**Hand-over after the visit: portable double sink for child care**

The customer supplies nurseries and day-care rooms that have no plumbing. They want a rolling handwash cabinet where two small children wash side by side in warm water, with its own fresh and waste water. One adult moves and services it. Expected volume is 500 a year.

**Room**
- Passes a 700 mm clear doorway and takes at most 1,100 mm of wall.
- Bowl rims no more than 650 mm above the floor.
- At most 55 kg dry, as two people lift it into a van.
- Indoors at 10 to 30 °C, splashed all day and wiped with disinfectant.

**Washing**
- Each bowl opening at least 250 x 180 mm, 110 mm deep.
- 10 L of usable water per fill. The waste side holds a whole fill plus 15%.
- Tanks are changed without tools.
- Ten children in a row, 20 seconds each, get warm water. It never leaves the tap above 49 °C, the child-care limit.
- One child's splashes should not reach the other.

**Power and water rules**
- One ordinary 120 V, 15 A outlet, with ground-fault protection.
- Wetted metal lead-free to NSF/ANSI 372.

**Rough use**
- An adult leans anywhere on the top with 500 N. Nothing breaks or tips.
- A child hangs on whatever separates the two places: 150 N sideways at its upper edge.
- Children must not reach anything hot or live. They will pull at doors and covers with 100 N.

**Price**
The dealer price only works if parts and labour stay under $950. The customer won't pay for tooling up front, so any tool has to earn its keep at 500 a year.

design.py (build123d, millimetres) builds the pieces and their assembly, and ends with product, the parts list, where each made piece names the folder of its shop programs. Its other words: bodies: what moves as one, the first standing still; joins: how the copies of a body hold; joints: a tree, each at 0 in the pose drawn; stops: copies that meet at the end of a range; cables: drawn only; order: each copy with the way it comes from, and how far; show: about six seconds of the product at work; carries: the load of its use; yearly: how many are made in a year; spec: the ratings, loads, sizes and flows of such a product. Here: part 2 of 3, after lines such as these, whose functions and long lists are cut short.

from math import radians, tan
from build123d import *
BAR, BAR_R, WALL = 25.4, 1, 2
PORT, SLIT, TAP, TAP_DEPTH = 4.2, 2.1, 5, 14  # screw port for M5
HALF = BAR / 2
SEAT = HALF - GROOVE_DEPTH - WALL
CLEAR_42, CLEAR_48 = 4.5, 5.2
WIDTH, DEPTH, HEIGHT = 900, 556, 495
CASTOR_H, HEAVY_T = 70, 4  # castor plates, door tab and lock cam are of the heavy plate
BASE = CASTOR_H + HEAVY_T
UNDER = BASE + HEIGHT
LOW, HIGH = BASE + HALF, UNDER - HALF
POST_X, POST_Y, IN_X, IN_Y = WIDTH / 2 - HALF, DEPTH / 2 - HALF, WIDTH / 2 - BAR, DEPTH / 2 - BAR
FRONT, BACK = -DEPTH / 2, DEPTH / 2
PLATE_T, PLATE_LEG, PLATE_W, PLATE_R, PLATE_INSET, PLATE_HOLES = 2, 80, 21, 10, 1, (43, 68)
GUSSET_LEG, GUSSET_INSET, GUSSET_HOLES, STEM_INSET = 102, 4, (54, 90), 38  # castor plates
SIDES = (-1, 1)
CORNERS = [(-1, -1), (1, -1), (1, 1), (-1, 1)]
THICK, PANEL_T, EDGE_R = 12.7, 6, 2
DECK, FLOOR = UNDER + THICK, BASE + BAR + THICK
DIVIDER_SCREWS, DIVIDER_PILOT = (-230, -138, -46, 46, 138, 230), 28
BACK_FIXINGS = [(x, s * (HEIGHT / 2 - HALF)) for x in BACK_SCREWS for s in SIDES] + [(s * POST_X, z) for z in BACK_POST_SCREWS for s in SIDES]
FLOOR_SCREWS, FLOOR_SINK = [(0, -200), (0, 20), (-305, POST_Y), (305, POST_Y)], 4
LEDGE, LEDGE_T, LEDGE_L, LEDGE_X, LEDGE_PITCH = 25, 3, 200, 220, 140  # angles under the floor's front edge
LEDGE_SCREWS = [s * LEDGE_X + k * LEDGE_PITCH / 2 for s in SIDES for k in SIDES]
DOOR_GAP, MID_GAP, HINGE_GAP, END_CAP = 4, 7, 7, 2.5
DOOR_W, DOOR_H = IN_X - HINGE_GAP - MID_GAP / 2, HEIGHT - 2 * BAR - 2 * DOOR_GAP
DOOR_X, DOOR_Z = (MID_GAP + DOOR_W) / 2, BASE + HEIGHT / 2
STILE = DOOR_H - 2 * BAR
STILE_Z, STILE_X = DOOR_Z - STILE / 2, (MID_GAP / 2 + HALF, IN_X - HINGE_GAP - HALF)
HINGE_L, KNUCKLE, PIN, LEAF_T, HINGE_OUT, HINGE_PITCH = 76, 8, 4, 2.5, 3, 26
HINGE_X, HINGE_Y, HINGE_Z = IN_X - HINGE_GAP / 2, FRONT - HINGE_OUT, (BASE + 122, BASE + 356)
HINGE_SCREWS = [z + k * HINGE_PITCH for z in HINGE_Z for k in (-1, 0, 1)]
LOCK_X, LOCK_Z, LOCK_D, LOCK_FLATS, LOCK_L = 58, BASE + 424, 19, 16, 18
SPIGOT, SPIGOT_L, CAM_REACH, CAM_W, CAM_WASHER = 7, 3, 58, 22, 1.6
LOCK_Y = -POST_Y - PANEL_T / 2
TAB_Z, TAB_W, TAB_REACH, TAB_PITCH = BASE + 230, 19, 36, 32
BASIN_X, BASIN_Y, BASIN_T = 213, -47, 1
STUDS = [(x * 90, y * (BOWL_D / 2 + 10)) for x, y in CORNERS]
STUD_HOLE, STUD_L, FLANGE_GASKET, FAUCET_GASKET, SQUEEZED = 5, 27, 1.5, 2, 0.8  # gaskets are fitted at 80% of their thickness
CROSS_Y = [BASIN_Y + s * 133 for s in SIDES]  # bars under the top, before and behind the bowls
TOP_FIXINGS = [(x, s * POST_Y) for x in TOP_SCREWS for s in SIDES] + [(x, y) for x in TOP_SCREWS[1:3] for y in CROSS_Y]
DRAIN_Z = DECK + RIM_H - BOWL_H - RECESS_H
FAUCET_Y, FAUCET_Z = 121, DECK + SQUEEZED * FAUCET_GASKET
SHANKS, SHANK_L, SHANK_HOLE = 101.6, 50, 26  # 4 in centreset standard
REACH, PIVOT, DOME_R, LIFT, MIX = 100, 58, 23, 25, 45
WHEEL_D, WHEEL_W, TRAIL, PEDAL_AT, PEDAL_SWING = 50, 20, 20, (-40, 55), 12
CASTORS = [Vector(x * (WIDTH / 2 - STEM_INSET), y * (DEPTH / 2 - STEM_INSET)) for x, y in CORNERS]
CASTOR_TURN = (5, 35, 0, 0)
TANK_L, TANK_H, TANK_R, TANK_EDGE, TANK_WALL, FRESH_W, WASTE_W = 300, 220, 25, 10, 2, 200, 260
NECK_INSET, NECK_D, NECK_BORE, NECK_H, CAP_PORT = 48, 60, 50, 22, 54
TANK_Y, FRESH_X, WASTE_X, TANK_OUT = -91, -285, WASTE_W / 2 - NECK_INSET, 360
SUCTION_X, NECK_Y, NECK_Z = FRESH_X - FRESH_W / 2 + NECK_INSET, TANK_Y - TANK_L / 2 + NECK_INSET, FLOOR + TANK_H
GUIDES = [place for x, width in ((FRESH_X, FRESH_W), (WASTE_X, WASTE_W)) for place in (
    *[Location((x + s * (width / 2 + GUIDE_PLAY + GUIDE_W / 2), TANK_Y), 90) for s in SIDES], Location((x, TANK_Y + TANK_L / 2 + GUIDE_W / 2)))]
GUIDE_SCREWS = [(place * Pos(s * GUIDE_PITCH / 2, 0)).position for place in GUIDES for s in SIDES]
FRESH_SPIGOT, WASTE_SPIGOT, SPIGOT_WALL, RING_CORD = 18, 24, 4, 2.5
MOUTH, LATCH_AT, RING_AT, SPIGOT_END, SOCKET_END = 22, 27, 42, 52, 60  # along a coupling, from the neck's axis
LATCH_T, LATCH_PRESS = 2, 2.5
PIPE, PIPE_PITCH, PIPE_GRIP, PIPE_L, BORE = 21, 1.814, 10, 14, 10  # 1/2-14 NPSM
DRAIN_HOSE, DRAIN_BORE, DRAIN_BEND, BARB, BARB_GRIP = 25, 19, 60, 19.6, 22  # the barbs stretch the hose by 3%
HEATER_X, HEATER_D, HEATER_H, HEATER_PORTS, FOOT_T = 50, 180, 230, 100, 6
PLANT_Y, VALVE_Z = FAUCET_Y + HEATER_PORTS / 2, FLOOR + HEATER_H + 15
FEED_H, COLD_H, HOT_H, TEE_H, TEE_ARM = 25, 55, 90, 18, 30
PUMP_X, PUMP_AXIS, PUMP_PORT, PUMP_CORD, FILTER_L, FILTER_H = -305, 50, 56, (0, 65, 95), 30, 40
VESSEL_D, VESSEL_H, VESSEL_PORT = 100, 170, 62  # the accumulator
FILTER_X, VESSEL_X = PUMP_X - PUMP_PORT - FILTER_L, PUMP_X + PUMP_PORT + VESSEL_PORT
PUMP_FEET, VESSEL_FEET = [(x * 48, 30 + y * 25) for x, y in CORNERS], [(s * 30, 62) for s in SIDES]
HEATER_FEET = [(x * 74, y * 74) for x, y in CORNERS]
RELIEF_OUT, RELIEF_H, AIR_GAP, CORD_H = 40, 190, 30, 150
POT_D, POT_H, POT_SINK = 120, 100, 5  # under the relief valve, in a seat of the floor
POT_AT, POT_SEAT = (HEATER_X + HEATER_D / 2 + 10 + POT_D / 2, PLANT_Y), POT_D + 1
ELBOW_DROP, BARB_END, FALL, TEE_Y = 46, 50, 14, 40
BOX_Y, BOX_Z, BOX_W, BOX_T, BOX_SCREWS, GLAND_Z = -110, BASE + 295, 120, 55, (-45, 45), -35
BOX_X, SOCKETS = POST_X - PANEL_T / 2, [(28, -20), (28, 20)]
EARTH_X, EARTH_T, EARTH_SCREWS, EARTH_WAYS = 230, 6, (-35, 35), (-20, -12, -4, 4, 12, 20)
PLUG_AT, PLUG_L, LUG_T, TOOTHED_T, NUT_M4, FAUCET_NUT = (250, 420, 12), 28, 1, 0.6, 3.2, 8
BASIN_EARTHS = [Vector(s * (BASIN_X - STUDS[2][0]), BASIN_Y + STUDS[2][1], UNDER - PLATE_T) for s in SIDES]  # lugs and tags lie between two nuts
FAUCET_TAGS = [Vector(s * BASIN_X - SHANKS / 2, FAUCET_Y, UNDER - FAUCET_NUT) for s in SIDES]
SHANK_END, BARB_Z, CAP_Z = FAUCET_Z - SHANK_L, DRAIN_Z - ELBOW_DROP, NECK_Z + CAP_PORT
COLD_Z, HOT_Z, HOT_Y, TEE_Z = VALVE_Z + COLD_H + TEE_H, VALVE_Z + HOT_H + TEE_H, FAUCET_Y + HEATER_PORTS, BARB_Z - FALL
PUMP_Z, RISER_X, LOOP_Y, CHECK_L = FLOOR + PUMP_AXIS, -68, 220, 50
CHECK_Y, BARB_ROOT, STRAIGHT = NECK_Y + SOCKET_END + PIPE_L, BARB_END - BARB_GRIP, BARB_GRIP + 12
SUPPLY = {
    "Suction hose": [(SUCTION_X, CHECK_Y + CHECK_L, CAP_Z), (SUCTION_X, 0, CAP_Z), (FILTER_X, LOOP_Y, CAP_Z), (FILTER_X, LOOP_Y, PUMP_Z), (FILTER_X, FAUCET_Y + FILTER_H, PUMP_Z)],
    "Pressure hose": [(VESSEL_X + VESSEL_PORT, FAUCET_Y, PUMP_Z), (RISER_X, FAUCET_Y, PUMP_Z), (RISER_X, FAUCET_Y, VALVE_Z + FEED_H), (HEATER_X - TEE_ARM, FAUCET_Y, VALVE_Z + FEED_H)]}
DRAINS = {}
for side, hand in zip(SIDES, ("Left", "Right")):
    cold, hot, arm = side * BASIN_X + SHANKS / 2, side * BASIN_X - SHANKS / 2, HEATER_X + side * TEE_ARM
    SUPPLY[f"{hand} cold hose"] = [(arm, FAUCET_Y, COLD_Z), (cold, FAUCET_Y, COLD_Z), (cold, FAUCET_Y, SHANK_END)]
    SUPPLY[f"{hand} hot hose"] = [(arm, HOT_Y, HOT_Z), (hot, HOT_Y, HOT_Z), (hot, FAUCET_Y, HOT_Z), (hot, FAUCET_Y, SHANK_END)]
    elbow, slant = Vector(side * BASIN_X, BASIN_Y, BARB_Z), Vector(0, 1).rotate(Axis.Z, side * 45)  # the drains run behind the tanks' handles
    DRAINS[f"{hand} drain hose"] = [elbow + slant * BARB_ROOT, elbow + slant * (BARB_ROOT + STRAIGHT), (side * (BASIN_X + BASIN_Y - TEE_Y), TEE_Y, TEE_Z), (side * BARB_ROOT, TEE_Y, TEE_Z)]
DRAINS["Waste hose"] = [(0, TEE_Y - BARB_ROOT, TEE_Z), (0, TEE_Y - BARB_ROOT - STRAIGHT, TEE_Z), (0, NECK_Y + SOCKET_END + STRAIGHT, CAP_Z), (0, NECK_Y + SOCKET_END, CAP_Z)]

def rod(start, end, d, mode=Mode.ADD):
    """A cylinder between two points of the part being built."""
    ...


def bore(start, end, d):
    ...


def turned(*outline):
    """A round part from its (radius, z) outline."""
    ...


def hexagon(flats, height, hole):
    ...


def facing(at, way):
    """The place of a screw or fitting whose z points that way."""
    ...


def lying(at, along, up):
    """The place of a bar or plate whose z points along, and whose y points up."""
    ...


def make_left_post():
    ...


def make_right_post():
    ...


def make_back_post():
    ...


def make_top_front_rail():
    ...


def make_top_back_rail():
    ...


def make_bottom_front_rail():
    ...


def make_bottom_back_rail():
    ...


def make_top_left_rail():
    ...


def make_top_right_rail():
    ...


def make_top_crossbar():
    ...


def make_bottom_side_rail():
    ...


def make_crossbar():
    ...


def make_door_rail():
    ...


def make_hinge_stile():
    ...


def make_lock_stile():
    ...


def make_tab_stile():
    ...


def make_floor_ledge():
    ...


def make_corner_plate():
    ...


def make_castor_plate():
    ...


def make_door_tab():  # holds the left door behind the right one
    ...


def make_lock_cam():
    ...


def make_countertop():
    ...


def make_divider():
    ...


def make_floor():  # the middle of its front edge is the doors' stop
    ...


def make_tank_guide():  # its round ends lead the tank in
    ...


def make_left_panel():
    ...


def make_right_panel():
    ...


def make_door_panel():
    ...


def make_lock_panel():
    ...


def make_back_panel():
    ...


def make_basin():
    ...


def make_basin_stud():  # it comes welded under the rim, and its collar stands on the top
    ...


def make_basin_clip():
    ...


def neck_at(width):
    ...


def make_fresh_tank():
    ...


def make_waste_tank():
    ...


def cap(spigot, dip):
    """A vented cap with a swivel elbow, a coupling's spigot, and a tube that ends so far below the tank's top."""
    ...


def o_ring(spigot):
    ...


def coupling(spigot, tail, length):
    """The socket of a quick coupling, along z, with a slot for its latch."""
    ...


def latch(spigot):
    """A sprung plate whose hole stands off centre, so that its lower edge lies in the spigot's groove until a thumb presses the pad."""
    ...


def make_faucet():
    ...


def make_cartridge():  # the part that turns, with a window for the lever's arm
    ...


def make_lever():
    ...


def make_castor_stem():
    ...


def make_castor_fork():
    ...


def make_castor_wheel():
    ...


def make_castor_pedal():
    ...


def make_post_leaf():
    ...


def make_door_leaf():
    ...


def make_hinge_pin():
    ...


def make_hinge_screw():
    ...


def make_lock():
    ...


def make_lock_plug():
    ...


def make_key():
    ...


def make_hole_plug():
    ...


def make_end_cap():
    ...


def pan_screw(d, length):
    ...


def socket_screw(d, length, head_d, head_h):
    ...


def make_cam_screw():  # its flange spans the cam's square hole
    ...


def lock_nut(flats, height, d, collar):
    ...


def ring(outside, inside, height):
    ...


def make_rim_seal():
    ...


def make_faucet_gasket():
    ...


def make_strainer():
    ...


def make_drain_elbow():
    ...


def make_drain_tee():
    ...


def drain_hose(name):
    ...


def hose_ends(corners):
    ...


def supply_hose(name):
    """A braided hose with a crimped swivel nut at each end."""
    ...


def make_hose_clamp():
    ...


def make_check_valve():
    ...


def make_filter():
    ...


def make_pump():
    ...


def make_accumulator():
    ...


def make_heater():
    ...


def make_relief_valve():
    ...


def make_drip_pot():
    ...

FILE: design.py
def make_tempering_valve():
    with BuildPart() as p:
        for y, height, d in ((0, COLD_H, 27), (HEATER_PORTS, HOT_H, 34)):
            rod((0, y, -PIPE_GRIP), (0, y, height - 13), d)
            rod((0, y, 0), (0, y, height), PIPE)
        rod((0, 0, FEED_H), (0, HEATER_PORTS, FEED_H), 18)
        rod((0, 0, FEED_H), (-TEE_ARM, 0, FEED_H), PIPE)
        rod((0, HEATER_PORTS, 50), (40, HEATER_PORTS, 50), 28)  # setting knob
        for y, height in ((0, COLD_H), (HEATER_PORTS, HOT_H)):
            bore((0, y, -PIPE_GRIP), (0, y, 0), PIPE)
            bore((0, y, 0), (0, y, height), BORE + 1)
        bore((0, 0, FEED_H), (0, HEATER_PORTS, FEED_H), 6)
        bore((0, 0, FEED_H), (-TEE_ARM, 0, FEED_H), BORE)
    return p.part


def make_supply_tee():
    with BuildPart() as p:
        rod((0, 0, -PIPE_GRIP), (0, 0, TEE_H + 13), 27)
        rod((-TEE_ARM, 0, TEE_H), (TEE_ARM, 0, TEE_H), PIPE)
        bore((0, 0, -PIPE_GRIP), (0, 0, 0), PIPE)
        bore((0, 0, 0), (0, 0, TEE_H + 7), BORE + 1)
        bore((-TEE_ARM, 0, TEE_H), (TEE_ARM, 0, TEE_H), BORE)
    return p.part


def make_plug():  # NEMA 5-15P
    with BuildPart() as p:
        with BuildSketch():
            RectangleRounded(26, 24, 6)
        extrude(amount=PLUG_L)
        with Locations((0, 4, -8)), GridLocations(12.7, 0, 2, 1):
            Box(1.5, 6.3, 16)
        rod((0, -7.9, 0), (0, -7.9, -19), 4.8)
    return p.part


def make_outlet_box():
    plug = make_plug()
    with BuildPart() as p:
        with BuildSketch():
            RectangleRounded(BOX_W, BOX_W, 8)
        extrude(amount=BOX_T - 4)
        with Locations((28, 0, BOX_T - 2)):  # ground-fault outlet
            Box(36, 72, 4)
        with Locations([(-x, y, BOX_T - 2) for x, y in SOCKETS]):  # switches of heater and pump
            Box(32, 24, 8)
        with Locations((0, BOX_W / 2 - 1.5, BOX_T - 4)):  # drip hood
            Box(BOX_W - 16, 3, PLUG_L + 8, align=(Align.CENTER, Align.CENTER, Align.MIN))
        with Locations([(x, y, BOX_T) for x, y in SOCKETS]):
            add(plug, mode=Mode.SUBTRACT)
        bore((0, GLAND_Z, 0), (0, GLAND_Z, 12), 16)
        for x in BOX_SCREWS:
            bore((x, 0, 0), (x, 0, 12), 4)
    return p.part


def make_gland():
    with BuildPart() as p:
        add(hexagon(19, 3.5, 9))
        add(turned((4.5, -8), (8, -8), (8, 1), (7.6, 1), (7.6, 5.5), (10.6, 5.5), (10.6, 19), (7.6, 25), (4.5, 25)))
    return p.part


def make_earth_bar():
    with BuildPart() as p:
        with BuildSketch():
            Rectangle(2 * EARTH_SCREWS[1] + 14, 12)
            with Locations([(x, 0) for x in EARTH_SCREWS]):
                Circle(CLEAR_48 / 2, mode=Mode.SUBTRACT)
        extrude(amount=EARTH_T)
        for x in EARTH_WAYS:  # a hole and a clamping screw for each wire
            bore((x, -6, EARTH_T / 2), (x, 3, EARTH_T / 2), 3.2)
            rod((x, 0, EARTH_T), (x, 0, EARTH_T + 4), 5)
    return p.part


def lug(hole, outside):
    """A ring terminal, with its barrel along x."""
    with BuildPart() as p:
        with BuildSketch():
            Circle(outside / 2)
            Rectangle(outside / 2 + 11, 5, align=(Align.MIN, Align.CENTER))
            Circle(hole / 2, mode=Mode.SUBTRACT)
        extrude(amount=LUG_T)
        rod((outside / 2 + 4, 0, 2.6), (outside / 2 + 13, 0, 2.6), 5)
    return p.part


if __name__ == "__main__":
    X, Y, Z = Vector(1, 0, 0), Vector(0, 1, 0), Vector(0, 0, 1)
    back_post, top_crossbar, bottom_side_rail, ledge, guide = make_back_post(), make_top_crossbar(), make_bottom_side_rail(), make_floor_ledge(), make_tank_guide()
    door_rail, hinge_stile, corner_plate, castor_plate = make_door_rail(), make_hinge_stile(), make_corner_plate(), make_castor_plate()
    basin, stud, clip, faucet, cartridge, lever = make_basin(), make_basin_stud(), make_basin_clip(), make_faucet(), make_cartridge(), make_lever()
    stem, fork, wheel, pedal = make_castor_stem(), make_castor_fork(), make_castor_wheel(), make_castor_pedal()
    post_leaf, door_leaf, hinge_pin, hinge_screw = make_post_leaf(), make_door_leaf(), make_hinge_pin(), make_hinge_screw()
    rail_screw, cap_screw, plate_screw, heavy_screw = socket_screw(TAP, 12, 8.5, 5), socket_screw(TAP, 20, 8.5, 5), pan_screw(4.8, 19), pan_screw(4.8, 22)
    top_screw, foot_screw, back_screw, floor_screw, divider_screw = pan_screw(3.9, 16), pan_screw(4.2, 16), pan_screw(4.2, 22), pan_screw(4.2, 25), pan_screw(4.2, 38)
    hole_plug, end_cap, plug, hose_clamp, supply_tee = make_hole_plug(), make_end_cap(), make_plug(), make_hose_clamp(), make_supply_tee()

    corners = [Pos(x * WIDTH / 2, y * DEPTH / 2, CASTOR_H) * Rot(0, 0, 90 * k) for k, (x, y) in enumerate(CORNERS)]
    castors = [Pos(at) * Rot(0, 0, turn) for at, turn in zip(CASTORS, CASTOR_TURN)]
    hinges = [Pos(s * HINGE_X, HINGE_Y, z) * Rot(0, 90 - s * 90, 0) for s in SIDES for z in HINGE_Z]
    basins = [Pos(s * BASIN_X, BASIN_Y, DECK) for s in SIDES]
    drains = [Pos(s * BASIN_X, BASIN_Y, DRAIN_Z) * Rot(0, 0, 90 + s * 45) for s in SIDES]
    faucets = [Pos(s * BASIN_X, FAUCET_Y, FAUCET_Z) for s in SIDES]
    studs = [place * Pos(x, y, 0) for place in basins for x, y in STUDS]
    necks = [Pos(x, NECK_Y, NECK_Z) for x in (SUCTION_X, 0)]
    lock, box = lying((LOCK_X, LOCK_Y, LOCK_Z), -Y, Z), lying((BOX_X, BOX_Y, BOX_Z), -X, Z)
    ports = [neck * lying((0, 0, CAP_PORT), Y, Z) for neck in necks]
    tab, earth = lying((-STILE_X[0], -IN_Y + HEAVY_T, TAB_Z), -Y, Z), lying((EARTH_X, IN_Y - TOOTHED_T, HIGH), -Y, Z)
    door_rails = [(Vector(s * DOOR_X, -POST_Y, DOOR_Z + up * (STILE / 2 + HALF)), -up * Z) for s in SIDES for up in SIDES]  # middle, and the way of the groove
    rail_end = (DOOR_W / 2 - END_CAP) * X

    assembly = Compound(children=[
        lying((-POST_X, -POST_Y, BASE), Z, Y) * make_left_post(),  # Left post-1
        lying((POST_X, -POST_Y, BASE), Z, Y) * make_right_post(),  # Right post-1
        lying((-POST_X, POST_Y, UNDER), -Z, -Y) * back_post,  # Back post-1
        lying((POST_X, POST_Y, BASE), Z, -Y) * back_post,  # Back post-2
        lying((-IN_X, -POST_Y, HIGH), X, Z) * make_top_front_rail(),  # Top front rail-1
        lying((-IN_X, POST_Y, HIGH), X, Z) * make_top_back_rail(),  # Top back rail-1
        lying((-IN_X, -POST_Y, LOW), X, Y) * make_bottom_front_rail(),  # Bottom front rail-1
        lying((IN_X, POST_Y, LOW), -X, -Y) * make_bottom_back_rail(),  # Bottom back rail-1
        lying((-POST_X, -IN_Y, HIGH), Y, -Z) * make_top_left_rail(),  # Top left rail-1
        lying((POST_X, -IN_Y, HIGH), Y, -Z) * make_top_right_rail(),  # Top right rail-1
        *[lying((-IN_X, y, HIGH), X, Z) * top_crossbar for y in CROSS_Y],  # Top crossbar
        *[lying((s * POST_X, -IN_Y, LOW), Y, Z) * bottom_side_rail for s in SIDES],  # Bottom side rail
        lying((0, -IN_Y, LOW), Y, -Z) * make_crossbar(),  # Crossbar-1
        *[facing((x * (IN_X + WALL), y * POST_Y, z), x * X) * rail_screw for z in (LOW, HIGH) for x, y in CORNERS],  # Rail screw
        *[facing((x * POST_X, y * (POST_Y - SEAT), z), y * Y) * cap_screw for z in (LOW, HIGH) for x, y in CORNERS],  # Side screw
        *[facing((0, s * (POST_Y - SEAT), LOW), s * Y) * cap_screw for s in SIDES],  # Crossbar screw
        *[facing((s * (IN_X + WALL), y, HIGH), s * X) * rail_screw for s in SIDES for y in CROSS_Y],  # Top crossbar screw
        *[facing((x, FRONT, z), -Y) * hole_plug for x, z in ((-POST_X, HIGH), (POST_X, HIGH), (0, LOW))],  # Front plug
        *[facing((x * WIDTH / 2, y * POST_Y, z), x * X) * hole_plug for z in (LOW, HIGH) for x, y in CORNERS],  # Side plug
        *[facing((s * WIDTH / 2, y, HIGH), s * X) * hole_plug for s in SIDES for y in CROSS_Y],  # Rail plug
        lying((-WIDTH / 2, FRONT, BASE), -Y, Z) * corner_plate,  # Corner plate-1

        lying((WIDTH / 2, FRONT - PLATE_T, BASE), Y, Z) * corner_plate,  # Corner plate-2
        *[facing((s * (WIDTH / 2 - x), FRONT - PLATE_T, BASE + z), -Y) * plate_screw for s in SIDES for d in PLATE_HOLES for x, z in ((d, HALF), (HALF, d))],  # Plate screw
        *[place * castor_plate for place in corners],  # Castor plate
        *[place * facing(at, -Z) * heavy_screw for place in corners for d in GUSSET_HOLES for at in ((d, HALF, 0), (HALF, d, 0))],  # Castor plate screw
        *[place * stem for place in castors],  # Castor stem
        *[place * fork for place in castors],  # Castor fork
        *[place * facing((0, -TRAIL, WHEEL_D / 2), X) * wheel for place in castors],  # Castor wheel
        *[place * Pos(0, *PEDAL_AT) * pedal for place in castors],  # Castor pedal
        *[Pos(at + BASE * Z) * lock_nut(16, 8.4, 10, 3) for at in CASTORS],  # Castor nut
        *[lying((s * LEDGE_X, -IN_Y, FLOOR - THICK), -X, -Z) * ledge for s in SIDES],  # Floor ledge
        *[facing((x, LEDGE_T - IN_Y, LOW), Y) * heavy_screw for x in LEDGE_SCREWS],  # Ledge screw
        Pos(0, 0, FLOOR - THICK) * make_floor(),  # Floor-1
        *[Pos(x, y, FLOOR - FLOOR_SINK) * floor_screw for x, y in FLOOR_SCREWS],  # Floor screw
        *[Pos(0, 0, FLOOR) * place * guide for place in GUIDES],  # Tank guide
        *[Pos(at + (FLOOR + THICK) * Z) * floor_screw for at in GUIDE_SCREWS],  # Guide screw
        lying((-POST_X - PANEL_T / 2, 0, DOOR_Z), X, Z) * make_left_panel(),  # Left panel-1
        lying((BOX_X, 0, DOOR_Z), X, Z) * make_right_panel(),  # Right panel-1
        lying((0, BACK, DOOR_Z), Y, Z) * make_back_panel(),  # Back panel-1
        *[facing((x, BACK + PANEL_T, DOOR_Z + z), Y) * back_screw for x, z in BACK_FIXINGS],  # Back screw
        Pos(0, 0, UNDER) * make_countertop(),  # Countertop-1
        *[facing((x, y, HIGH + SEAT), -Z) * top_screw for x, y in TOP_FIXINGS],  # Top screw
        lying((-THICK / 2, 0, DECK), X, Z) * make_divider(),  # Divider-1
        *[facing((0, y, UNDER), -Z) * ring(14, 4.3, 2) for y in DIVIDER_SCREWS],  # Sealing washer
        *[facing((0, y, UNDER - 2), -Z) * divider_screw for y in DIVIDER_SCREWS],  # Divider screw
        *[place * basin for place in basins],  # Basin
        *[place * make_rim_seal() for place in basins],  # Rim seal
        *[place * stud for place in studs],  # Basin stud
        *[place * Pos(0, 0, -THICK - PLATE_T) * clip for place in studs],  # Basin clip
        *[facing(at, -Z) * hexagon(7, NUT_M4, 4) for at in BASIN_EARTHS],  # Earth nut
        *[facing(at - NUT_M4 * Z, -Z) * ring(8, 4.3, TOOTHED_T) for at in BASIN_EARTHS],  # Lug washer
        *[lying(at - (NUT_M4 + TOOTHED_T) * Z, -Z, s * Y) * lug(4.3, 9) for s, at in zip(SIDES, BASIN_EARTHS)],  # Basin lug
        *[place * facing((0, 0, -THICK - PLATE_T - (NUT_M4 + TOOTHED_T + LUG_T) * (k in (2, 7))), -Z) * lock_nut(7, 3.2, 4, 1.8) for k, place in enumerate(studs)],  # Clip nut
        *[Pos(s * BASIN_X, FAUCET_Y, DECK) * make_faucet_gasket() for s in SIDES],  # Faucet gasket
        *[place * faucet for place in faucets],  # Faucet
        *[place * Pos(0, 0, PIVOT) * cartridge for place in faucets],  # Cartridge
        *[place * Pos(0, 0, PIVOT) * lever for place in faucets],  # Lever
        *[lying(at, -Z, X) * lug(PIPE + 0.5, 36) for at in FAUCET_TAGS],  # Faucet tag
        *[facing((s * BASIN_X + x * SHANKS / 2, FAUCET_Y, UNDER), -Z) * hexagon(36, FAUCET_NUT, PIPE) for s in SIDES for x in SIDES],  # Faucet nut
        *[facing(at - LUG_T * Z, -Z) * hexagon(36, FAUCET_NUT, PIPE) for at in FAUCET_TAGS],  # Tag nut
        *[lying(at - rail_end, X, groove) * door_rail for at, groove in door_rails],  # Door rail
        *[lying(at + s * rail_end, -s * X, groove) * end_cap for at, groove in door_rails for s in SIDES],  # End cap
        *[Pos(s * x, -POST_Y, DOOR_Z + DOOR_H / 2) * hole_plug for s in SIDES for x in STILE_X],  # Door plug
        *[lying((s * STILE_X[1], -POST_Y, STILE_Z), Z, -s * X) * hinge_stile for s in SIDES],  # Hinge stile
        lying((-STILE_X[0], -POST_Y, STILE_Z), Z, -X) * make_tab_stile(),  # Tab stile-1
        lying((STILE_X[0], -POST_Y, STILE_Z), Z, X) * make_lock_stile(),  # Lock stile-1
        *[facing((s * x, -POST_Y, DOOR_Z + up * (STILE / 2 + HALF - SEAT)), up * Z) * cap_screw for s in SIDES for up in SIDES for x in STILE_X],  # Door screw
        lying((-DOOR_X, LOCK_Y + PANEL_T, DOOR_Z), -Y, Z) * make_door_panel(),  # Door panel-1
        lying((DOOR_X, LOCK_Y + PANEL_T, DOOR_Z), -Y, Z) * make_lock_panel(),  # Lock panel-1
        tab * make_door_tab(),  # Door tab-1
        *[tab * facing((0, s * TAB_PITCH / 2, 0), -Z) * heavy_screw for s in SIDES],  # Tab screw
        *[place * post_leaf for place in hinges],  # Post leaf
        *[place * door_leaf for place in hinges],  # Door leaf
        *[Pos(place.position + HINGE_L / 2 * Z) * hinge_pin for place in hinges],  # Hinge pin
        *[facing((s * (IN_X - LEAF_T), -POST_Y, z), -s * X) * hinge_screw for s in SIDES for z in HINGE_SCREWS],  # Post leaf screw
        *[facing((s * (IN_X - HINGE_GAP + LEAF_T), -POST_Y, z), s * X) * hinge_screw for s in SIDES for z in HINGE_SCREWS],  # Door leaf screw
        lock * make_lock(),  # Lock-1
        lock * make_lock_plug(),  # Lock plug-1
        lock * make_key(),  # Key-1
        lock * Pos(0, 0, -PANEL_T - 4) * hexagon(22, 4, LOCK_D),  # Lock nut-1
        lock * Pos(0, 0, -LOCK_L - HEAVY_T) * make_lock_cam(),  # Lock cam-1
        lock * facing((0, 0, -LOCK_L - HEAVY_T), -Z) * ring(12, 4.3, CAM_WASHER),  # Cam washer-1
        lock * facing((0, 0, -LOCK_L - HEAVY_T - CAM_WASHER), -Z) * make_cam_screw(),  # Cam screw-1
        Pos(FRESH_X, TANK_Y, FLOOR) * make_fresh_tank(),  # Fresh tank-1
        Pos(WASTE_X, TANK_Y, FLOOR) * make_waste_tank(),  # Waste tank-1
        necks[0] * cap(FRESH_SPIGOT, TANK_H - 12),  # Fresh cap-1
        necks[1] * cap(WASTE_SPIGOT, -8),  # Waste cap-1
        ports[0] * Pos(0, 0, RING_AT) * o_ring(FRESH_SPIGOT),  # Fresh O-ring-1
        ports[1] * Pos(0, 0, RING_AT) * o_ring(WASTE_SPIGOT),  # Waste O-ring-1
        ports[0] * coupling(FRESH_SPIGOT, PIPE, PIPE_L),  # Fresh coupling-1
        ports[1] * coupling(WASTE_SPIGOT, BARB, BARB_GRIP),  # Waste coupling-1
        ports[0] * latch(FRESH_SPIGOT),  # Fresh latch-1
        ports[1] * latch(WASTE_SPIGOT),  # Waste latch-1
        facing((SUCTION_X, CHECK_Y, CAP_Z), Y) * make_check_valve(),  # Check valve-1
        Pos(FILTER_X, FAUCET_Y, PUMP_Z) * Rot(-90, 0, 0) * make_filter(),  # Filter-1
        Pos(PUMP_X, PLANT_Y, FLOOR) * make_pump(),  # Pump-1
        *[Pos(PUMP_X + x, PLANT_Y + y, FLOOR + FOOT_T) * foot_screw for x, y in PUMP_FEET],  # Pump screw
        Pos(VESSEL_X, FAUCET_Y, FLOOR) * make_accumulator(),  # Accumulator-1
        *[Pos(VESSEL_X + x, FAUCET_Y + y, FLOOR + FOOT_T) * foot_screw for x, y in VESSEL_FEET],  # Accumulator screw
        Pos(HEATER_X, PLANT_Y, FLOOR) * make_heater(),  # Heater-1
        *[Pos(HEATER_X + x, PLANT_Y + y, FLOOR + FOOT_T) * foot_screw for x, y in HEATER_FEET],  # Heater screw
        Pos(HEATER_X + HEATER_D / 2, PLANT_Y, FLOOR + RELIEF_H) * make_relief_valve(),  # Relief valve-1
        Pos(*POT_AT, FLOOR - POT_SINK) * make_drip_pot(),  # Drip pot-1
        Pos(HEATER_X, FAUCET_Y, VALVE_Z) * make_tempering_valve(),  # Tempering valve-1
        *[Pos(HEATER_X, y, VALVE_Z + z) * supply_tee for y, z in ((FAUCET_Y, COLD_H), (HOT_Y, HOT_H))],  # Supply tee
        Pos() * supply_hose("Suction hose"),  # Suction hose-1
        Pos() * supply_hose("Pressure hose"),  # Pressure hose-1
        Pos() * supply_hose("Left cold hose"),  # Left cold hose-1
        Pos() * supply_hose("Left hot hose"),  # Left hot hose-1
        Pos() * supply_hose("Right cold hose"),  # Right cold hose-1
        Pos() * supply_hose("Right hot hose"),  # Right hot hose-1
        *[place * ring(68, 48.5, FLANGE_GASKET) for place in drains],  # Flange gasket
        *[place * make_strainer() for place in drains],  # Strainer
        *[place * Pos(0, 0, -BASIN_T - 3) * ring(68, 48.5, 3) for place in drains],  # Drain gasket
        *[place * Pos(0, 0, -BASIN_T - 2.5 - 8) * hexagon(66, 8, 48) for place in drains],  # Drain nut
        *[place * make_drain_elbow() for place in drains],  # Drain elbow
        Pos() * drain_hose("Left drain hose"),  # Left drain hose-1
        Pos() * drain_hose("Right drain hose"),  # Right drain hose-1
        Pos(0, TEE_Y, TEE_Z) * make_drain_tee(),  # Drain tee-1
        Pos() * drain_hose("Waste hose"),  # Waste hose-1
        *[lying(at + way * BARB_GRIP / 2, way, Z) * hose_clamp for run in DRAINS.values() for at, way in hose_ends(run)],  # Hose clamp
        box * make_outlet_box(),  # Outlet box-1
        *[box * facing((x, 0, -PANEL_T), -Z) * socket_screw(4, 16, 7, 4) for x in BOX_SCREWS],  # Box screw
        box * facing((0, GLAND_Z, 0), -Z) * make_gland(),  # Gland-1
        facing((HEATER_X - HEATER_D / 2 - 8, PLANT_Y, FLOOR + CORD_H), -X) * make_gland(),  # Gland-2
        Pos(PUMP_X, PLANT_Y, FLOOR) * Pos(PUMP_CORD) * make_gland(),  # Gland-3
        *[box * Pos(x, y, BOX_T) * plug for x, y in SOCKETS],  # Unit plug
        lying(PLUG_AT, X, Z) * plug,  # Mains plug-1
        *[earth * Pos(x, 0, -TOOTHED_T) * ring(10, CLEAR_48, TOOTHED_T) for x in EARTH_SCREWS],  # Toothed washer
        earth * make_earth_bar(),  # Earth bar-1
        *[earth * Pos(x, 0, EARTH_T) * heavy_screw for x in EARTH_SCREWS],  # Earth screw
    ])


def copies(name, first, last=None):
    """Copies 1 to first of a piece, or first to last."""
    return [f"{name}-{k}" for k in (range(first, last + 1) if last else range(1, first + 1))]


def made(names, material, finish):
    return {name: {"folder": name.lower().replace(" ", "_"), "material": material, "finish": finish} for name in names}


def bought(what, material, finish, *threads, **more):
    return {"bought": what, "material": material, "finish": finish, **({"threads": list(threads)} if threads else {}), **more}


def thread(male, start, end, d=PIPE, pitch=PIPE_PITCH):
    return {"male": male, "d": d, "pitch": pitch, "from": list(start), "to": list(end)}


def put(names, way, travel=40):
    return {"put": [names] if isinstance(names, str) else names, "from": list(way), "travel": travel}


def hinge(name, on, moves, at, axis, limits=None, **more):
    return {"name": name, "type": "hinge", "on": on, "moves": moves, "at": list(at), "axis": list(axis), **({"range": limits} if limits else {}), **more}


def slide(name, moves, at, axis, travel, **more):
    return {"name": name, "type": "slide", "on": "frame", "moves": moves, "at": list(at), "axis": list(axis), "range": [0, travel], **more}


def cable(d, *through, finish="black rubber"):
    return {"d": d, "finish": finish, "through": [["frame", list(at), list(way)] for at, way in through]}


UP, DOWN, AHEAD, BEHIND, WEST, EAST = (0, 0, 1), (0, 0, -1), (0, -1, 0), (0, 1, 0), (-1, 0, 0), (1, 0, 0)
STAINLESS, BRASS, O = "stainless steel 304", "brass CW617N", (0, 0, 0)
LEAD_FREE = "brass C260"
BASIN = "drop-in bar sink 330 x 260 x 127, with recessed 2 in drain and four M4 studs"
FRESH_COUPLING, WASTE_COUPLING = "quick coupling socket with sprung thumb latch, 10 mm bore, 1/2 in thread", "quick coupling socket with sprung thumb latch, 16 mm bore, barb 19"
FAUCET, CASTOR, LOCK = "single-lever centreset faucet 4 in, lead-free (NSF 372), ceramic cartridge, 1.9 L/min", "swivel castor 50 mm, M10x20 stem, total brake, 60 kg", "cam lock 19 mm, 18 long, quarter turn"

pieces = {
    **made(["Left post", "Right post", "Back post", "Top front rail", "Top back rail", "Bottom front rail", "Bottom back rail", "Top left rail", "Top right rail", "Top crossbar", "Bottom side rail", "Crossbar", "Door rail", "Hinge stile", "Lock stile", "Tab stile"], "aluminium 6063-T6", "#a9a592 anodised aluminium"),
    **made(["Floor ledge"], "aluminium 6063-T6", "aluminium"),
    **made(["Corner plate", "Castor plate", "Door tab", "Lock cam"], STAINLESS, "stainless steel"),
    **made(["Countertop", "Divider"], "HDPE", "#dfd5b9 plastic"),
    **made(["Floor", "Left panel", "Right panel", "Back panel", "Door panel", "Lock panel", "Tank guide"], "HDPE", "white plastic"),
    **{f"{name} screw": {"bought": size, "finish": "stainless steel"} for size, names in {  # the socket screws go in with thread-locking compound
        "ISO4762 M5x12": ["Rail", "Top crossbar"], "ISO4762 M5x20": ["Side", "Crossbar", "Door"], "ISO4762 M4x16": ["Box"],
        "TAPPING 4.8x19": ["Plate"], "TAPPING 4.8x22": ["Castor plate", "Tab", "Ledge", "Earth"], "TAPPING 3.9x16": ["Top"], "TAPPING 4.2x16": ["Pump", "Accumulator", "Heater"],
        "TAPPING 4.2x22": ["Back"], "TAPPING 4.2x25": ["Floor", "Guide"], "TAPPING 4.2x38": ["Divider"]}.items() for name in names},

    **{f"{name} leaf screw": bought("countersunk tapping screw ISO 7050 ST3.5x16", STAINLESS, "stainless steel", thread(True, (0, 0, -1.9), (0, 0, -16), 3.5, -1.3)) for name in ("Post", "Door")},
    **{f"{name} plug": bought("push-in hole plug 9 mm", "LDPE", "black plastic") for name in ("Front", "Side", "Rail", "Door")},
    "End cap": bought("ribbed push-in end cap for 1 in grooved tube", "LDPE", "black plastic"),
    "Earth nut": {"bought": "ISO4032 M4", "finish": "stainless steel"},
    "Clip nut": {"bought": "ISO10511 M4", "finish": "stainless steel"},
    "Castor nut": {"bought": "ISO7040 M10"},
    "Gland": {"bought": "GLAND M16"},
    "Cam screw": bought("flanged button screw ISO 7380-2 M4x12, with locking patch", STAINLESS, "stainless steel", thread(True, O, (0, 0, -12), 4, 0.7)),
    "Cam washer": bought("thick washer DIN 7349 M4", STAINLESS, "stainless steel"),
    "Basin": bought(BASIN, STAINLESS, "stainless steel"),
    "Basin stud": bought(BASIN, STAINLESS, "stainless steel", thread(True, O, (0, 0, -STUD_L), 4, 0.7)),
    "Basin clip": bought("sink mounting clip for an M4 stud", STAINLESS, "stainless steel"),
    "Sealing washer": bought("EPDM-faced sealing washer 4.3 x 14", STAINLESS, "stainless steel"),
    "Faucet gasket": bought("deck gasket for a 4 in centreset faucet", "rubber EPDM", "grey rubber"),
    "Flange gasket": bought("strainer gasket 68 x 48 x 1.5", "rubber EPDM", "grey rubber"),
    "Rim seal": bought("bead of sanitary silicone sealant", "silicone", "white rubber"),
    "Faucet": bought(FAUCET, LEAD_FREE, "chrome", *[thread(True, (s * SHANKS / 2, 0, 0), (s * SHANKS / 2, 0, -SHANK_L)) for s in SIDES], grams=750),
    "Cartridge": bought(FAUCET, "acetal (POM)", "white plastic"),
    "Lever": bought(FAUCET, "zinc", "chrome", grams=120),
    **{f"{name} nut": bought("faucet lock nut 1/2-14 NPSM", BRASS, "brass", thread(False, O, (0, 0, FAUCET_NUT))) for name in ("Faucet", "Tag")},
    "Castor stem": bought(CASTOR, "cold-heading steel C10C", "zinc steel", thread(True, (0, 0, CASTOR_H), (0, 0, CASTOR_H + 20), 10, 1.5)),
    "Castor fork": bought(CASTOR, "steel DC01", "zinc steel"),
    "Castor wheel": bought(CASTOR, "PP", "#4a4a46 plastic"),
    "Castor pedal": bought(CASTOR, "steel DC01", "zinc steel"),
    "Post leaf": bought("loose-pin butt hinge 76 mm, three-knuckle leaf", STAINLESS, "stainless steel"),
    "Door leaf": bought("loose-pin butt hinge 76 mm, two-knuckle leaf", STAINLESS, "stainless steel"),
    "Hinge pin": bought("loose-pin butt hinge 76 mm, pin with knurled neck", STAINLESS, "stainless steel"),
    "Lock": bought(LOCK, "zinc", "chrome", thread(True, O, (0, 0, 1 - LOCK_L), LOCK_D, 1)),
    "Lock plug": bought(LOCK, "zinc", "chrome", thread(False, (0, 0, -LOCK_L - SPIGOT_L), (0, 0, 8 - LOCK_L), 4, 0.7)),
    "Key": bought(LOCK, "nickel silver", "nickel"),
    "Lock nut": bought("cam lock nut M19x1", "steel DC01", "zinc steel", thread(False, O, (0, 0, 4), LOCK_D, 1)),
    **{f"{name} tank": bought(f"food-grade water can {gallons} US gal with handle and 60 mm neck", "HDPE", "white plastic", thread(True, (*neck_at(width), TANK_H + 4), (*neck_at(width), TANK_H + NECK_H), NECK_D, 6))
       for name, width, gallons in (("Fresh", FRESH_W, 3), ("Waste", WASTE_W, 4))},
    "Fresh cap": bought("vented can cap 60 mm with swivel coupling spigot and suction tube", "PP", "blue plastic", thread(False, (0, 0, 6), (0, 0, NECK_H), NECK_D, 6)),
    "Waste cap": bought("vented can cap 60 mm with swivel coupling spigot", "PP", "grey plastic", thread(False, (0, 0, 6), (0, 0, NECK_H), NECK_D, 6)),
    **{f"{name} O-ring": {"bought": f"ORING {spigot - SPIGOT_WALL}x{RING_CORD}", "material": "rubber EPDM"} for name, spigot in (("Fresh", FRESH_SPIGOT), ("Waste", WASTE_SPIGOT))},
    "Fresh coupling": bought(FRESH_COUPLING, "PP", "white plastic", thread(True, (0, 0, SOCKET_END), (0, 0, SOCKET_END + PIPE_L))),
    "Fresh latch": bought(FRESH_COUPLING, "acetal (POM)", "blue plastic"),
    "Waste coupling": bought(WASTE_COUPLING, "PP", "white plastic"),
    "Waste latch": bought(WASTE_COUPLING, "acetal (POM)", "grey plastic"),
    "Check valve": bought("check valve 1/2 in, with swivel nut and washer", "PP", "white plastic", thread(False, (0, 0, -PIPE_GRIP), O), thread(True, (0, 0, CHECK_L - PIPE_L), (0, 0, CHECK_L))),
    "Filter": bought("inlet filter 1/2 in, 50 mesh, with swivel nut and washer", "PP", "grey plastic", thread(True, (0, 0, FILTER_H - PIPE_L), (0, 0, FILTER_H)), thread(False, (FILTER_L, 0, 0), (FILTER_L + PIPE_GRIP, 0, 0))),
    "Pump": bought("diaphragm demand pump 120 V 60 W, 3.8 L/min, with 3 bar pressure switch and thermal breaker", "PP", "black plastic", *[thread(True, (s * (PUMP_PORT - PIPE_L), FAUCET_Y - PLANT_Y, PUMP_AXIS), (s * PUMP_PORT, FAUCET_Y - PLANT_Y, PUMP_AXIS)) for s in SIDES],
                   thread(False, PUMP_CORD, Vector(PUMP_CORD) - (0, 0, 9), 16, 1.5), grams=2000),
    "Accumulator": bought("in-line diaphragm accumulator 0.75 L for drinking water, charged to 1.5 bar, rated 8.6 bar, 1/2 in, with swivel nut and washer", "PA6-GF30", "black plastic",
                          thread(False, (-VESSEL_PORT - PIPE_GRIP, 0, PUMP_AXIS), (-VESSEL_PORT, 0, PUMP_AXIS)), thread(True, (VESSEL_D / 2, 0, PUMP_AXIS), (VESSEL_PORT, 0, PUMP_AXIS)), grams=450),
    "Heater": bought("water heater 4 L, 120 V 1440 W, 10 bar, with thermostat 35-60 C and thermal cut-out", STAINLESS, "white paint", *[thread(True, (0, s * HEATER_PORTS / 2, HEATER_H), (0, s * HEATER_PORTS / 2, VALVE_Z - FLOOR)) for s in SIDES], thread(True, (HEATER_D / 2, 0, RELIEF_H), (HEATER_D / 2 + 15, 0, RELIEF_H)),
                     thread(False, (-HEATER_D / 2 + 1, 0, CORD_H), (-HEATER_D / 2 - 8, 0, CORD_H), 16, 1.5), grams=4500),
    "Relief valve": bought("lead-free relief valve 1/2 in, 7 bar, with discharge tube", LEAD_FREE, "brass", thread(False, (15 - PIPE_GRIP, 0, 0), (15, 0, 0)), grams=200),
    "Drip pot": bought("straight-sided jar 1 L", "PP", "white plastic"),
    "Tempering valve": bought("lead-free thermostatic mixing valve 43 C with heater bridge, unions and washers, 1/2 in, 10 bar", LEAD_FREE, "brass", *[t for y, z in ((0, COLD_H), (HEATER_PORTS, HOT_H)) for t in (thread(False, (0, y, -PIPE_GRIP), (0, y, 0)), thread(True, (0, y, z - 13), (0, y, z)))], thread(True, (PIPE_L - TEE_ARM, 0, FEED_H), (-TEE_ARM, 0, FEED_H)), grams=600),
    "Supply tee": bought("lead-free tee 1/2 in, 10 bar, with swivel nut and washer", LEAD_FREE, "brass", thread(False, (0, 0, -PIPE_GRIP), O), *[thread(True, (s * (TEE_ARM - PIPE_L), 0, TEE_H), (s * TEE_ARM, 0, TEE_H)) for s in SIDES]),
    **{name: bought("braided drinking-water hose with 1/2 in swivel nuts and washers, 10 bar", "rubber EPDM", "stainless steel", *[thread(False, at - way * PIPE_GRIP, at) for at, way in hose_ends(corners)]) for name, corners in SUPPLY.items()},
    "Strainer": bought("bar sink strainer 2 in", STAINLESS, "stainless steel", thread(True, (0, 0, -2), (0, 0, -26), 48, 2.2)),
    "Drain gasket": bought("strainer gasket 68 x 48 x 3", "rubber EPDM", "black rubber"),
    "Drain nut": bought("strainer lock nut 1-1/2 in", "PP", "white plastic", thread(False, O, (0, 0, 8), 48, 2.2)),
    "Drain elbow": bought("drain elbow 1-1/2 in to barb 19, with swivel nut and washer", "PP", "white plastic", thread(False, (0, 0, -26), (0, 0, -15), 48, 2.2)),
    "Drain tee": bought("barbed tee 19", "PP", "white plastic"),
    **{name: bought("soft PVC hose 19 x 25", "TPE", "grey plastic") for name in DRAINS},
    "Hose clamp": bought("worm-drive hose clamp 20-32", STAINLESS, "stainless steel"),
    "Outlet box": bought("hooded box with 15 A circuit breaker, 5 mA ground-fault trip, two outlets with a switch each, and earth stud, 120 V", "PC V0", "grey plastic", *[thread(False, (x, 0, 0), (x, 0, 12), 4, 0.7) for x in BOX_SCREWS], thread(False, (0, GLAND_Z, 0), (0, GLAND_Z, 12), 16, 1.5), grams=450),
    **{f"{name} plug": bought("moulded earthed plug NEMA 5-15P", "PVC", "black plastic") for name in ("Unit", "Mains")},
    "Toothed washer": bought("toothed lock washer DIN 6798 M5", STAINLESS, "stainless steel"),
    "Lug washer": bought("toothed lock washer DIN 6798 M4", STAINLESS, "stainless steel"),
    "Earth bar": bought("earth terminal bar, six ways with clamping screws", "brass C360", "tin"),
    "Basin lug": bought("ring terminal M4 for the earth wire", "copper", "tin"),
    "Faucet tag": bought("toothed earth tag for a 1/2 in shank", "brass C260", "brass"),
}

bodies = {"frame": [], "lock": ["Lock plug-1", "Key-1", "Lock cam-1", "Cam washer-1", "Cam screw-1"]}
joints, stops, door_steps = [], [], []
for k, (side, hand) in enumerate(zip(SIDES, ("left", "right"))):
    inward, outward = (-side, 0, 0), (side, 0, 0)
    stile, pane = (("Tab stile-1", "Door panel-1"), ("Lock stile-1", "Lock panel-1"))[k]
    rails, screws = copies("Door rail", 2 * k + 1, 2 * k + 2), copies("Door screw", 4 * k + 1, 4 * k + 4)
    leaves, leaf_screws = copies("Door leaf", 2 * k + 1, 2 * k + 2), copies("Door leaf screw", 6 * k + 1, 6 * k + 6)
    caps, plugs = copies("End cap", 4 * k + 1, 4 * k + 4), copies("Door plug", 2 * k + 1, 2 * k + 2)
    fittings = (["Door tab-1", *copies("Tab screw", 2)], ["Lock-1", "Lock nut-1"])[k]
    fitting_steps = ([put("Door tab-1", BEHIND), put(copies("Tab screw", 2), BEHIND)],
                     [put(["Lock-1", "Lock plug-1", "Key-1"], AHEAD), put("Lock nut-1", BEHIND)])[k]
    bodies[f"{hand} door"] = [pane, stile, f"Hinge stile-{k + 1}", *rails, *screws, *caps, *plugs, *leaves, *leaf_screws, *fittings]
    door_steps += [{"group": f"{hand} door", "steps": [
        {"put": [pane]}, put(stile, inward), put(f"Hinge stile-{k + 1}", outward), put(rails[0], DOWN), put(rails[1], UP), put(screws[:2], DOWN), put(screws[2:], UP),
        put(caps[::2], WEST), put(caps[1::2], EAST), put(plugs, UP), put(leaves, outward), put(leaf_screws, outward), *fitting_steps]}, {"put": [f"@{hand} door"], "path": [[-side * 6, 0, 0], [0, -80, 0]]}]
    joints.append(hinge(f"{hand} door", "frame", f"{hand} door", (side * HINGE_X, HINGE_Y, DOOR_Z), (0, 0, side), [0, 180], holds_by="hand", after={"lock": 90, **({"right door": 90} if side < 0 else {})}))
    stops.append({"joint": f"{hand} door", "at": 0, "between": [rails[0], "Floor-1"]})
    pivot, discs = (side * BASIN_X, FAUCET_Y, FAUCET_Z + PIVOT), f"Cartridge-{k + 1}"
    bodies |= {f"{hand} cartridge": [discs], f"{hand} lever": [f"Lever-{k + 1}"]}
    joints += [hinge(f"{hand} mix", "frame", f"{hand} cartridge", pivot, UP, [-MIX, MIX], holds_by=[discs, f"Faucet-{k + 1}"]),
               hinge(f"{hand} flow", f"{hand} cartridge", f"{hand} lever", pivot, WEST, [0, LIFT], holds_by=[f"Lever-{k + 1}", discs])]
joints.append(hinge("lock", "right door", "lock", (LOCK_X, LOCK_Y, LOCK_Z), BEHIND, [0, 90], holds_by=["Lock plug-1", "Lock-1"]))
tank_steps = []
for k, (name, x, neck) in enumerate((("Fresh", FRESH_X, SUCTION_X), ("Waste", WASTE_X, 0)), 1):
    can, catch = f"{name.lower()} tank", f"{name.lower()} latch"
    bodies |= {can: [f"{name} tank-1", f"{name} cap-1", f"{name} O-ring-1"], catch: [f"{name} latch-1"]}
    joints += [slide(catch, catch, (neck, NECK_Y + LATCH_AT, CAP_Z), DOWN, LATCH_PRESS, holds_by=[f"{name} latch-1", f"{name} coupling-1"]),
               slide(can, can, (x, TANK_Y, FLOOR), AHEAD, TANK_OUT, comes_out=True, lifts_off=True, holds_by=[f"{name} latch-1", f"{name} cap-1"],
                     after={"lock": 90, "right door": 115, "left door": 115, catch: LATCH_PRESS})]
    stops.append({"joint": can, "at": 0, "between": [f"{name} tank-1", f"Tank guide-{3 * k}"]})
    tank_steps += [{"group": can, "steps": [{"put": [f"{name} cap-1"]}, put(f"{name} O-ring-1", BEHIND), put(f"{name} tank-1", DOWN, 240)]},
                   put(f"@{can}", AHEAD, TANK_OUT) | {"aside": {f"{name} latch-1": [0, 0, -LATCH_PRESS]}}]
for k, (at, turn) in enumerate(zip(CASTORS, CASTOR_TURN), 1):
    axle, pedal_pin, across = (Vector(v).rotate(Axis.Z, turn) for v in ((0, -TRAIL, WHEEL_D / 2), (0, *PEDAL_AT), EAST))
    bodies |= {f"{part} {k}": [f"Castor {part}-{k}"] for part in ("fork", "wheel", "pedal")}
    joints += [hinge(f"swivel {k}", "frame", f"fork {k}", at + (0, 0, 62), UP), hinge(f"wheel {k}", f"fork {k}", f"wheel {k}", at + axle, across),
               hinge(f"brake {k}", f"fork {k}", f"pedal {k}", at + pedal_pin, across, [0, PEDAL_SWING], holds_by=[f"Castor pedal-{k}", f"Castor fork-{k}"])]


def at_corners(name, level, way):
    """Steps for the four copies at one level, which come from outside along x or along y."""
    return [put([f"{name}-{4 * level + k}" for k, corner in enumerate(CORNERS, 1) if corner[way] == s], (s * (1 - way), s * way, 0)) for s in SIDES]


order = [
    {"put": ["Crossbar-1"]}, put("Bottom front rail-1", AHEAD), put("Bottom back rail-1", BEHIND), put("Crossbar screw-1", AHEAD), put("Crossbar screw-2", BEHIND),
    put(["Left post-1", "Back post-1"], WEST), put(["Right post-1", "Back post-2"], EAST), *at_corners("Rail screw", 0, 0),
    put(copies("Bottom side rail", 2), DOWN), *at_corners("Side screw", 0, 1),
    put(copies("Corner plate", 2), AHEAD), put(copies("Plate screw", 8), AHEAD), put(copies("Castor plate", 4), DOWN), put(copies("Castor plate screw", 16), DOWN),
    *[put([f"Castor {part}-{k}" for part in ("stem", "fork", "wheel", "pedal")], DOWN) for k in range(1, 5)], put(copies("Castor nut", 4), UP),
    put(copies("Floor ledge", 2), BEHIND), put(copies("Ledge screw", 4), BEHIND),
    put("Floor-1", UP, 500), put(copies("Floor screw", 4), UP), put(copies("Tank guide", 6), UP), put(copies("Guide screw", 12), UP), put(["Left panel-1", "Right panel-1"], UP, 500),
    put(copies("Post leaf", 2), AHEAD), put(copies("Post leaf", 3, 4), AHEAD), put(copies("Post leaf screw", 6), EAST), put(copies("Post leaf screw", 7, 12), WEST),
    {"group": "pump", "steps": [{"put": ["Pump-1"]}, put("Filter-1", WEST), put("Accumulator-1", EAST), put("Gland-3", UP)]},
    put("@pump", UP, 500), put(copies("Pump screw", 4), UP), put(copies("Accumulator screw", 2), UP),
    {"group": "heater", "steps": [{"put": ["Heater-1"]}, put("Relief valve-1", EAST), put("Gland-2", WEST), put("Tempering valve-1", UP), put(copies("Supply tee", 2), UP)]},
    put("@heater", UP, 500), put(copies("Heater screw", 4), UP), {"put": ["Drip pot-1"], "path": [[0, 0, 20], [100, 0, 0], [0, -500, 0]]},
    put("Outlet box-1", WEST), put(copies("Box screw", 2), EAST), put("Gland-1", EAST), put(copies("Unit plug", 2), WEST),
    put(["Top front rail-1", "Top back rail-1"], UP), *at_corners("Rail screw", 1, 0), put(["Top left rail-1", "Top right rail-1"], UP), *at_corners("Side screw", 1, 1),
    put(copies("Top crossbar", 2), UP), *[put(copies(name, k, k + 1), way) for name in ("Top crossbar screw", "Rail plug") for k, way in ((1, WEST), (3, EAST))],
    put(copies("Toothed washer", 2), AHEAD), put("Earth bar-1", AHEAD), put(copies("Earth screw", 2), AHEAD), put(copies("Front plug", 3), AHEAD), *at_corners("Side plug", 0, 0), *at_corners("Side plug", 1, 0),
    *[{"group": f"basin {k}", "steps": [{"put": [f"Basin-{k}", *copies("Basin stud", 4 * k - 3, 4 * k)]}, put(f"Flange gasket-{k}", UP, 160), put(f"Strainer-{k}", UP, 160),
                                        put(f"Drain gasket-{k}", DOWN), put(f"Drain nut-{k}", DOWN), {"put": [f"Rim seal-{k}"], "in_place": "poured"}]} for k in (1, 2)],
    {"group": "top", "steps": [
        {"put": ["Countertop-1"]}, put("Divider-1", UP), put(copies("Sealing washer", 6), DOWN), put(copies("Divider screw", 6), DOWN, 50),
        put("@basin 1", UP, 220), put("@basin 2", UP, 220),
        put(copies("Basin clip", 8), DOWN), *[put(copies(name, 2), DOWN) for name in ("Earth nut", "Lug washer", "Basin lug")], put(copies("Clip nut", 8), DOWN), put(copies("Faucet gasket", 2), UP),
        *[put([f"{part}-{k}" for part in ("Faucet", "Cartridge", "Lever")], UP, 80) for k in (1, 2)],
        put(copies("Faucet nut", 4), DOWN, 60), put(copies("Faucet tag", 2), DOWN, 60), put(copies("Tag nut", 2), DOWN, 60)]},
    put("@top", UP, 260), *[{"put": copies("Top screw", len(TOP_FIXINGS))[k::2], "path": [[0, 0, -40], [0, s * 240, 0]]} for k, s in enumerate(SIDES)],
    *[{"put": [f"{name}-1"], "in_place": "threaded"} for name in SUPPLY], put("Check valve-1", AHEAD), put(["Fresh coupling-1", "Fresh latch-1"], AHEAD),
    {"group": "drain", "steps": [{"put": ["Drain tee-1"]}, *[put(name, way) for way, names in (
        (WEST, ("Hose clamp-2", "Left drain hose-1")), (-hose_ends(DRAINS["Left drain hose"])[0][1], ("Hose clamp-1", "Drain elbow-1")),
        (EAST, ("Hose clamp-4", "Right drain hose-1")), (-hose_ends(DRAINS["Right drain hose"])[0][1], ("Hose clamp-3", "Drain elbow-2")),
        (AHEAD, ("Hose clamp-5", "Waste hose-1", "Hose clamp-6", ["Waste coupling-1", "Waste latch-1"]))) for name in names]]},
    {"put": ["@drain"], "path": [[0, 0, -30], [0, -400, 0]]}, *tank_steps,
    *door_steps, {"put": copies("Hinge pin", 4), "path": [[0, 0, HINGE_L + 2], [0, -40, 0]]},
    {"put": ["Lock cam-1"], "path": [[0, 30, 0], [-90, 0, -13.5], [0, DEPTH, 0]]}, put("Cam washer-1", BEHIND, DEPTH), put("Cam screw-1", BEHIND, DEPTH),
    put("Back panel-1", BEHIND), put(copies("Back screw", len(BACK_FIXINGS)), BEHIND), put("Mains plug-1", UP)]

socket_ends, ways = [(BOX_X - BOX_T - PLUG_L, BOX_Y - x, BOX_Z + y) for x, y in SOCKETS], [((EARTH_X + x, IN_Y - TOOTHED_T - EARTH_T / 2, HIGH), UP) for x in EARTH_WAYS]
pump_gland, heater_gland = Vector(PUMP_X, PLANT_Y, FLOOR) + PUMP_CORD, Vector(HEATER_X - HEATER_D / 2, PLANT_Y, FLOOR + CORD_H)
earth_wires = [  # each has its own way in the earth bar
    *[[(at + (0, 31, -2.6), BEHIND), ((at.X + 20, HOT_Y - 10, HIGH - 35), (1, 1, 0))] for at in FAUCET_TAGS],
    *[[(at + (-s * 17.5, 0, -NUT_M4 - TOOTHED_T - 2.6), (-s, 0, 0)), ((s * 85, CROSS_Y[1], HIGH - 30), BEHIND), ((s * 85 + 30, HOT_Y, HIGH - 40), EAST)] for s, at in zip(SIDES, BASIN_EARTHS)],
    [((HEATER_X + 60, PLANT_Y + 30, FLOOR + HEATER_H), UP), ((EARTH_X, IN_Y, FLOOR + 320), UP)],
    [((BOX_X - 25, BOX_Y + BOX_W / 2, BOX_Z + 40), BEHIND), ((BOX_X - 25, FAUCET_Y, HIGH - 90), (0, 1, 0.3)), ((BOX_X - 90, HOT_Y + 10, HIGH - 60), WEST)]]

product = {
    "name": "Portable double sink", "yearly": 500, "pieces": pieces, "bodies": bodies, "joints": joints, "stops": stops, "order": order,

    "joins": [["Rim seal-1", "Basin-1", "glue"], ["Rim seal-2", "Basin-2", "glue"], ["Drip pot-1", "Floor-1", "rests"],
              *[[f"Hinge pin-{k}", f"Post leaf-{k}", "press"] for k in range(1, 5)],
              *[[f"End cap-{k + 1}", f"Door rail-{k // 2 + 1}", "press"] for k in range(8)],
              *[[name, "Outlet box-1", "press"] for name in copies("Unit plug", 2)],  # held by the outlet's sprung contacts
              *[[name, host, "snap"] for name, host in zip(
                  copies("Front plug", 3) + copies("Side plug", 8) + copies("Rail plug", 4) + copies("Door plug", 4),
                  ["Left post-1", "Right post-1", "Bottom front rail-1"] + 2 * ["Left post-1", "Right post-1", "Back post-2", "Back post-1"]
                  + 2 * ["Top left rail-1"] + 2 * ["Top right rail-1"] + 2 * ["Door rail-2"] + 2 * ["Door rail-4"])],
              *[join for k, barb in enumerate(["Drain elbow-1", "Drain tee-1", "Drain elbow-2", "Drain tee-1", "Drain tee-1", "Waste coupling-1"]) for tube in [f"{list(DRAINS)[k // 2]}-1"]
                for join in ([f"Hose clamp-{k + 1}", tube, "clamp"], [tube, barb, "press"])]],
    "cables": [
        cable(9, ((BOX_X - 8, BOX_Y, BOX_Z + GLAND_Z), EAST), ((BOX_X + 28, BOX_Y, BOX_Z + GLAND_Z), EAST), ((BOX_X + 55, BOX_Y + 90, 270), (0, 1, -1)), ((BOX_X + 50, BACK + 30, 40), (0, 1, -0.4)),
              ((400, PLUG_AT[1] - 5, 10), (-1, 0.2, 0)), ((PLUG_AT[0] + PLUG_L, *PLUG_AT[1:]), WEST)),  # mains cord, three cores
        cable(9, (socket_ends[0], WEST), ((305, BOX_Y + 40, BOX_Z - 25), BEHIND), ((290, BACK - 50, FLOOR + 245), (-1, 1, 0)), ((HEATER_X, BACK - 9, FLOOR + 245), WEST),
              (heater_gland + (-70, 45, 20), (0, -1, -0.5)), (heater_gland - (36, 0, 0), EAST), (heater_gland, EAST)),  # heater cord, three cores
        cable(9, (socket_ends[1], WEST), ((305, BOX_Y + 40, BOX_Z + 15), BEHIND), ((290, BACK - 50, FLOOR + 265), (-1, 1, 0)), ((HEATER_X, BACK - 9, FLOOR + 260), WEST),
              (pump_gland + (70, 20, 120), (-1, 0, -0.5)), (pump_gland + (0, 0, 30), DOWN), (pump_gland - (0, 0, 8), DOWN)),  # pump cord, three cores
        *[cable(3, *run, way, finish="green plastic") for run, way in zip(earth_wires, ways)]],  # to faucets, basins, the heater's shell and the box
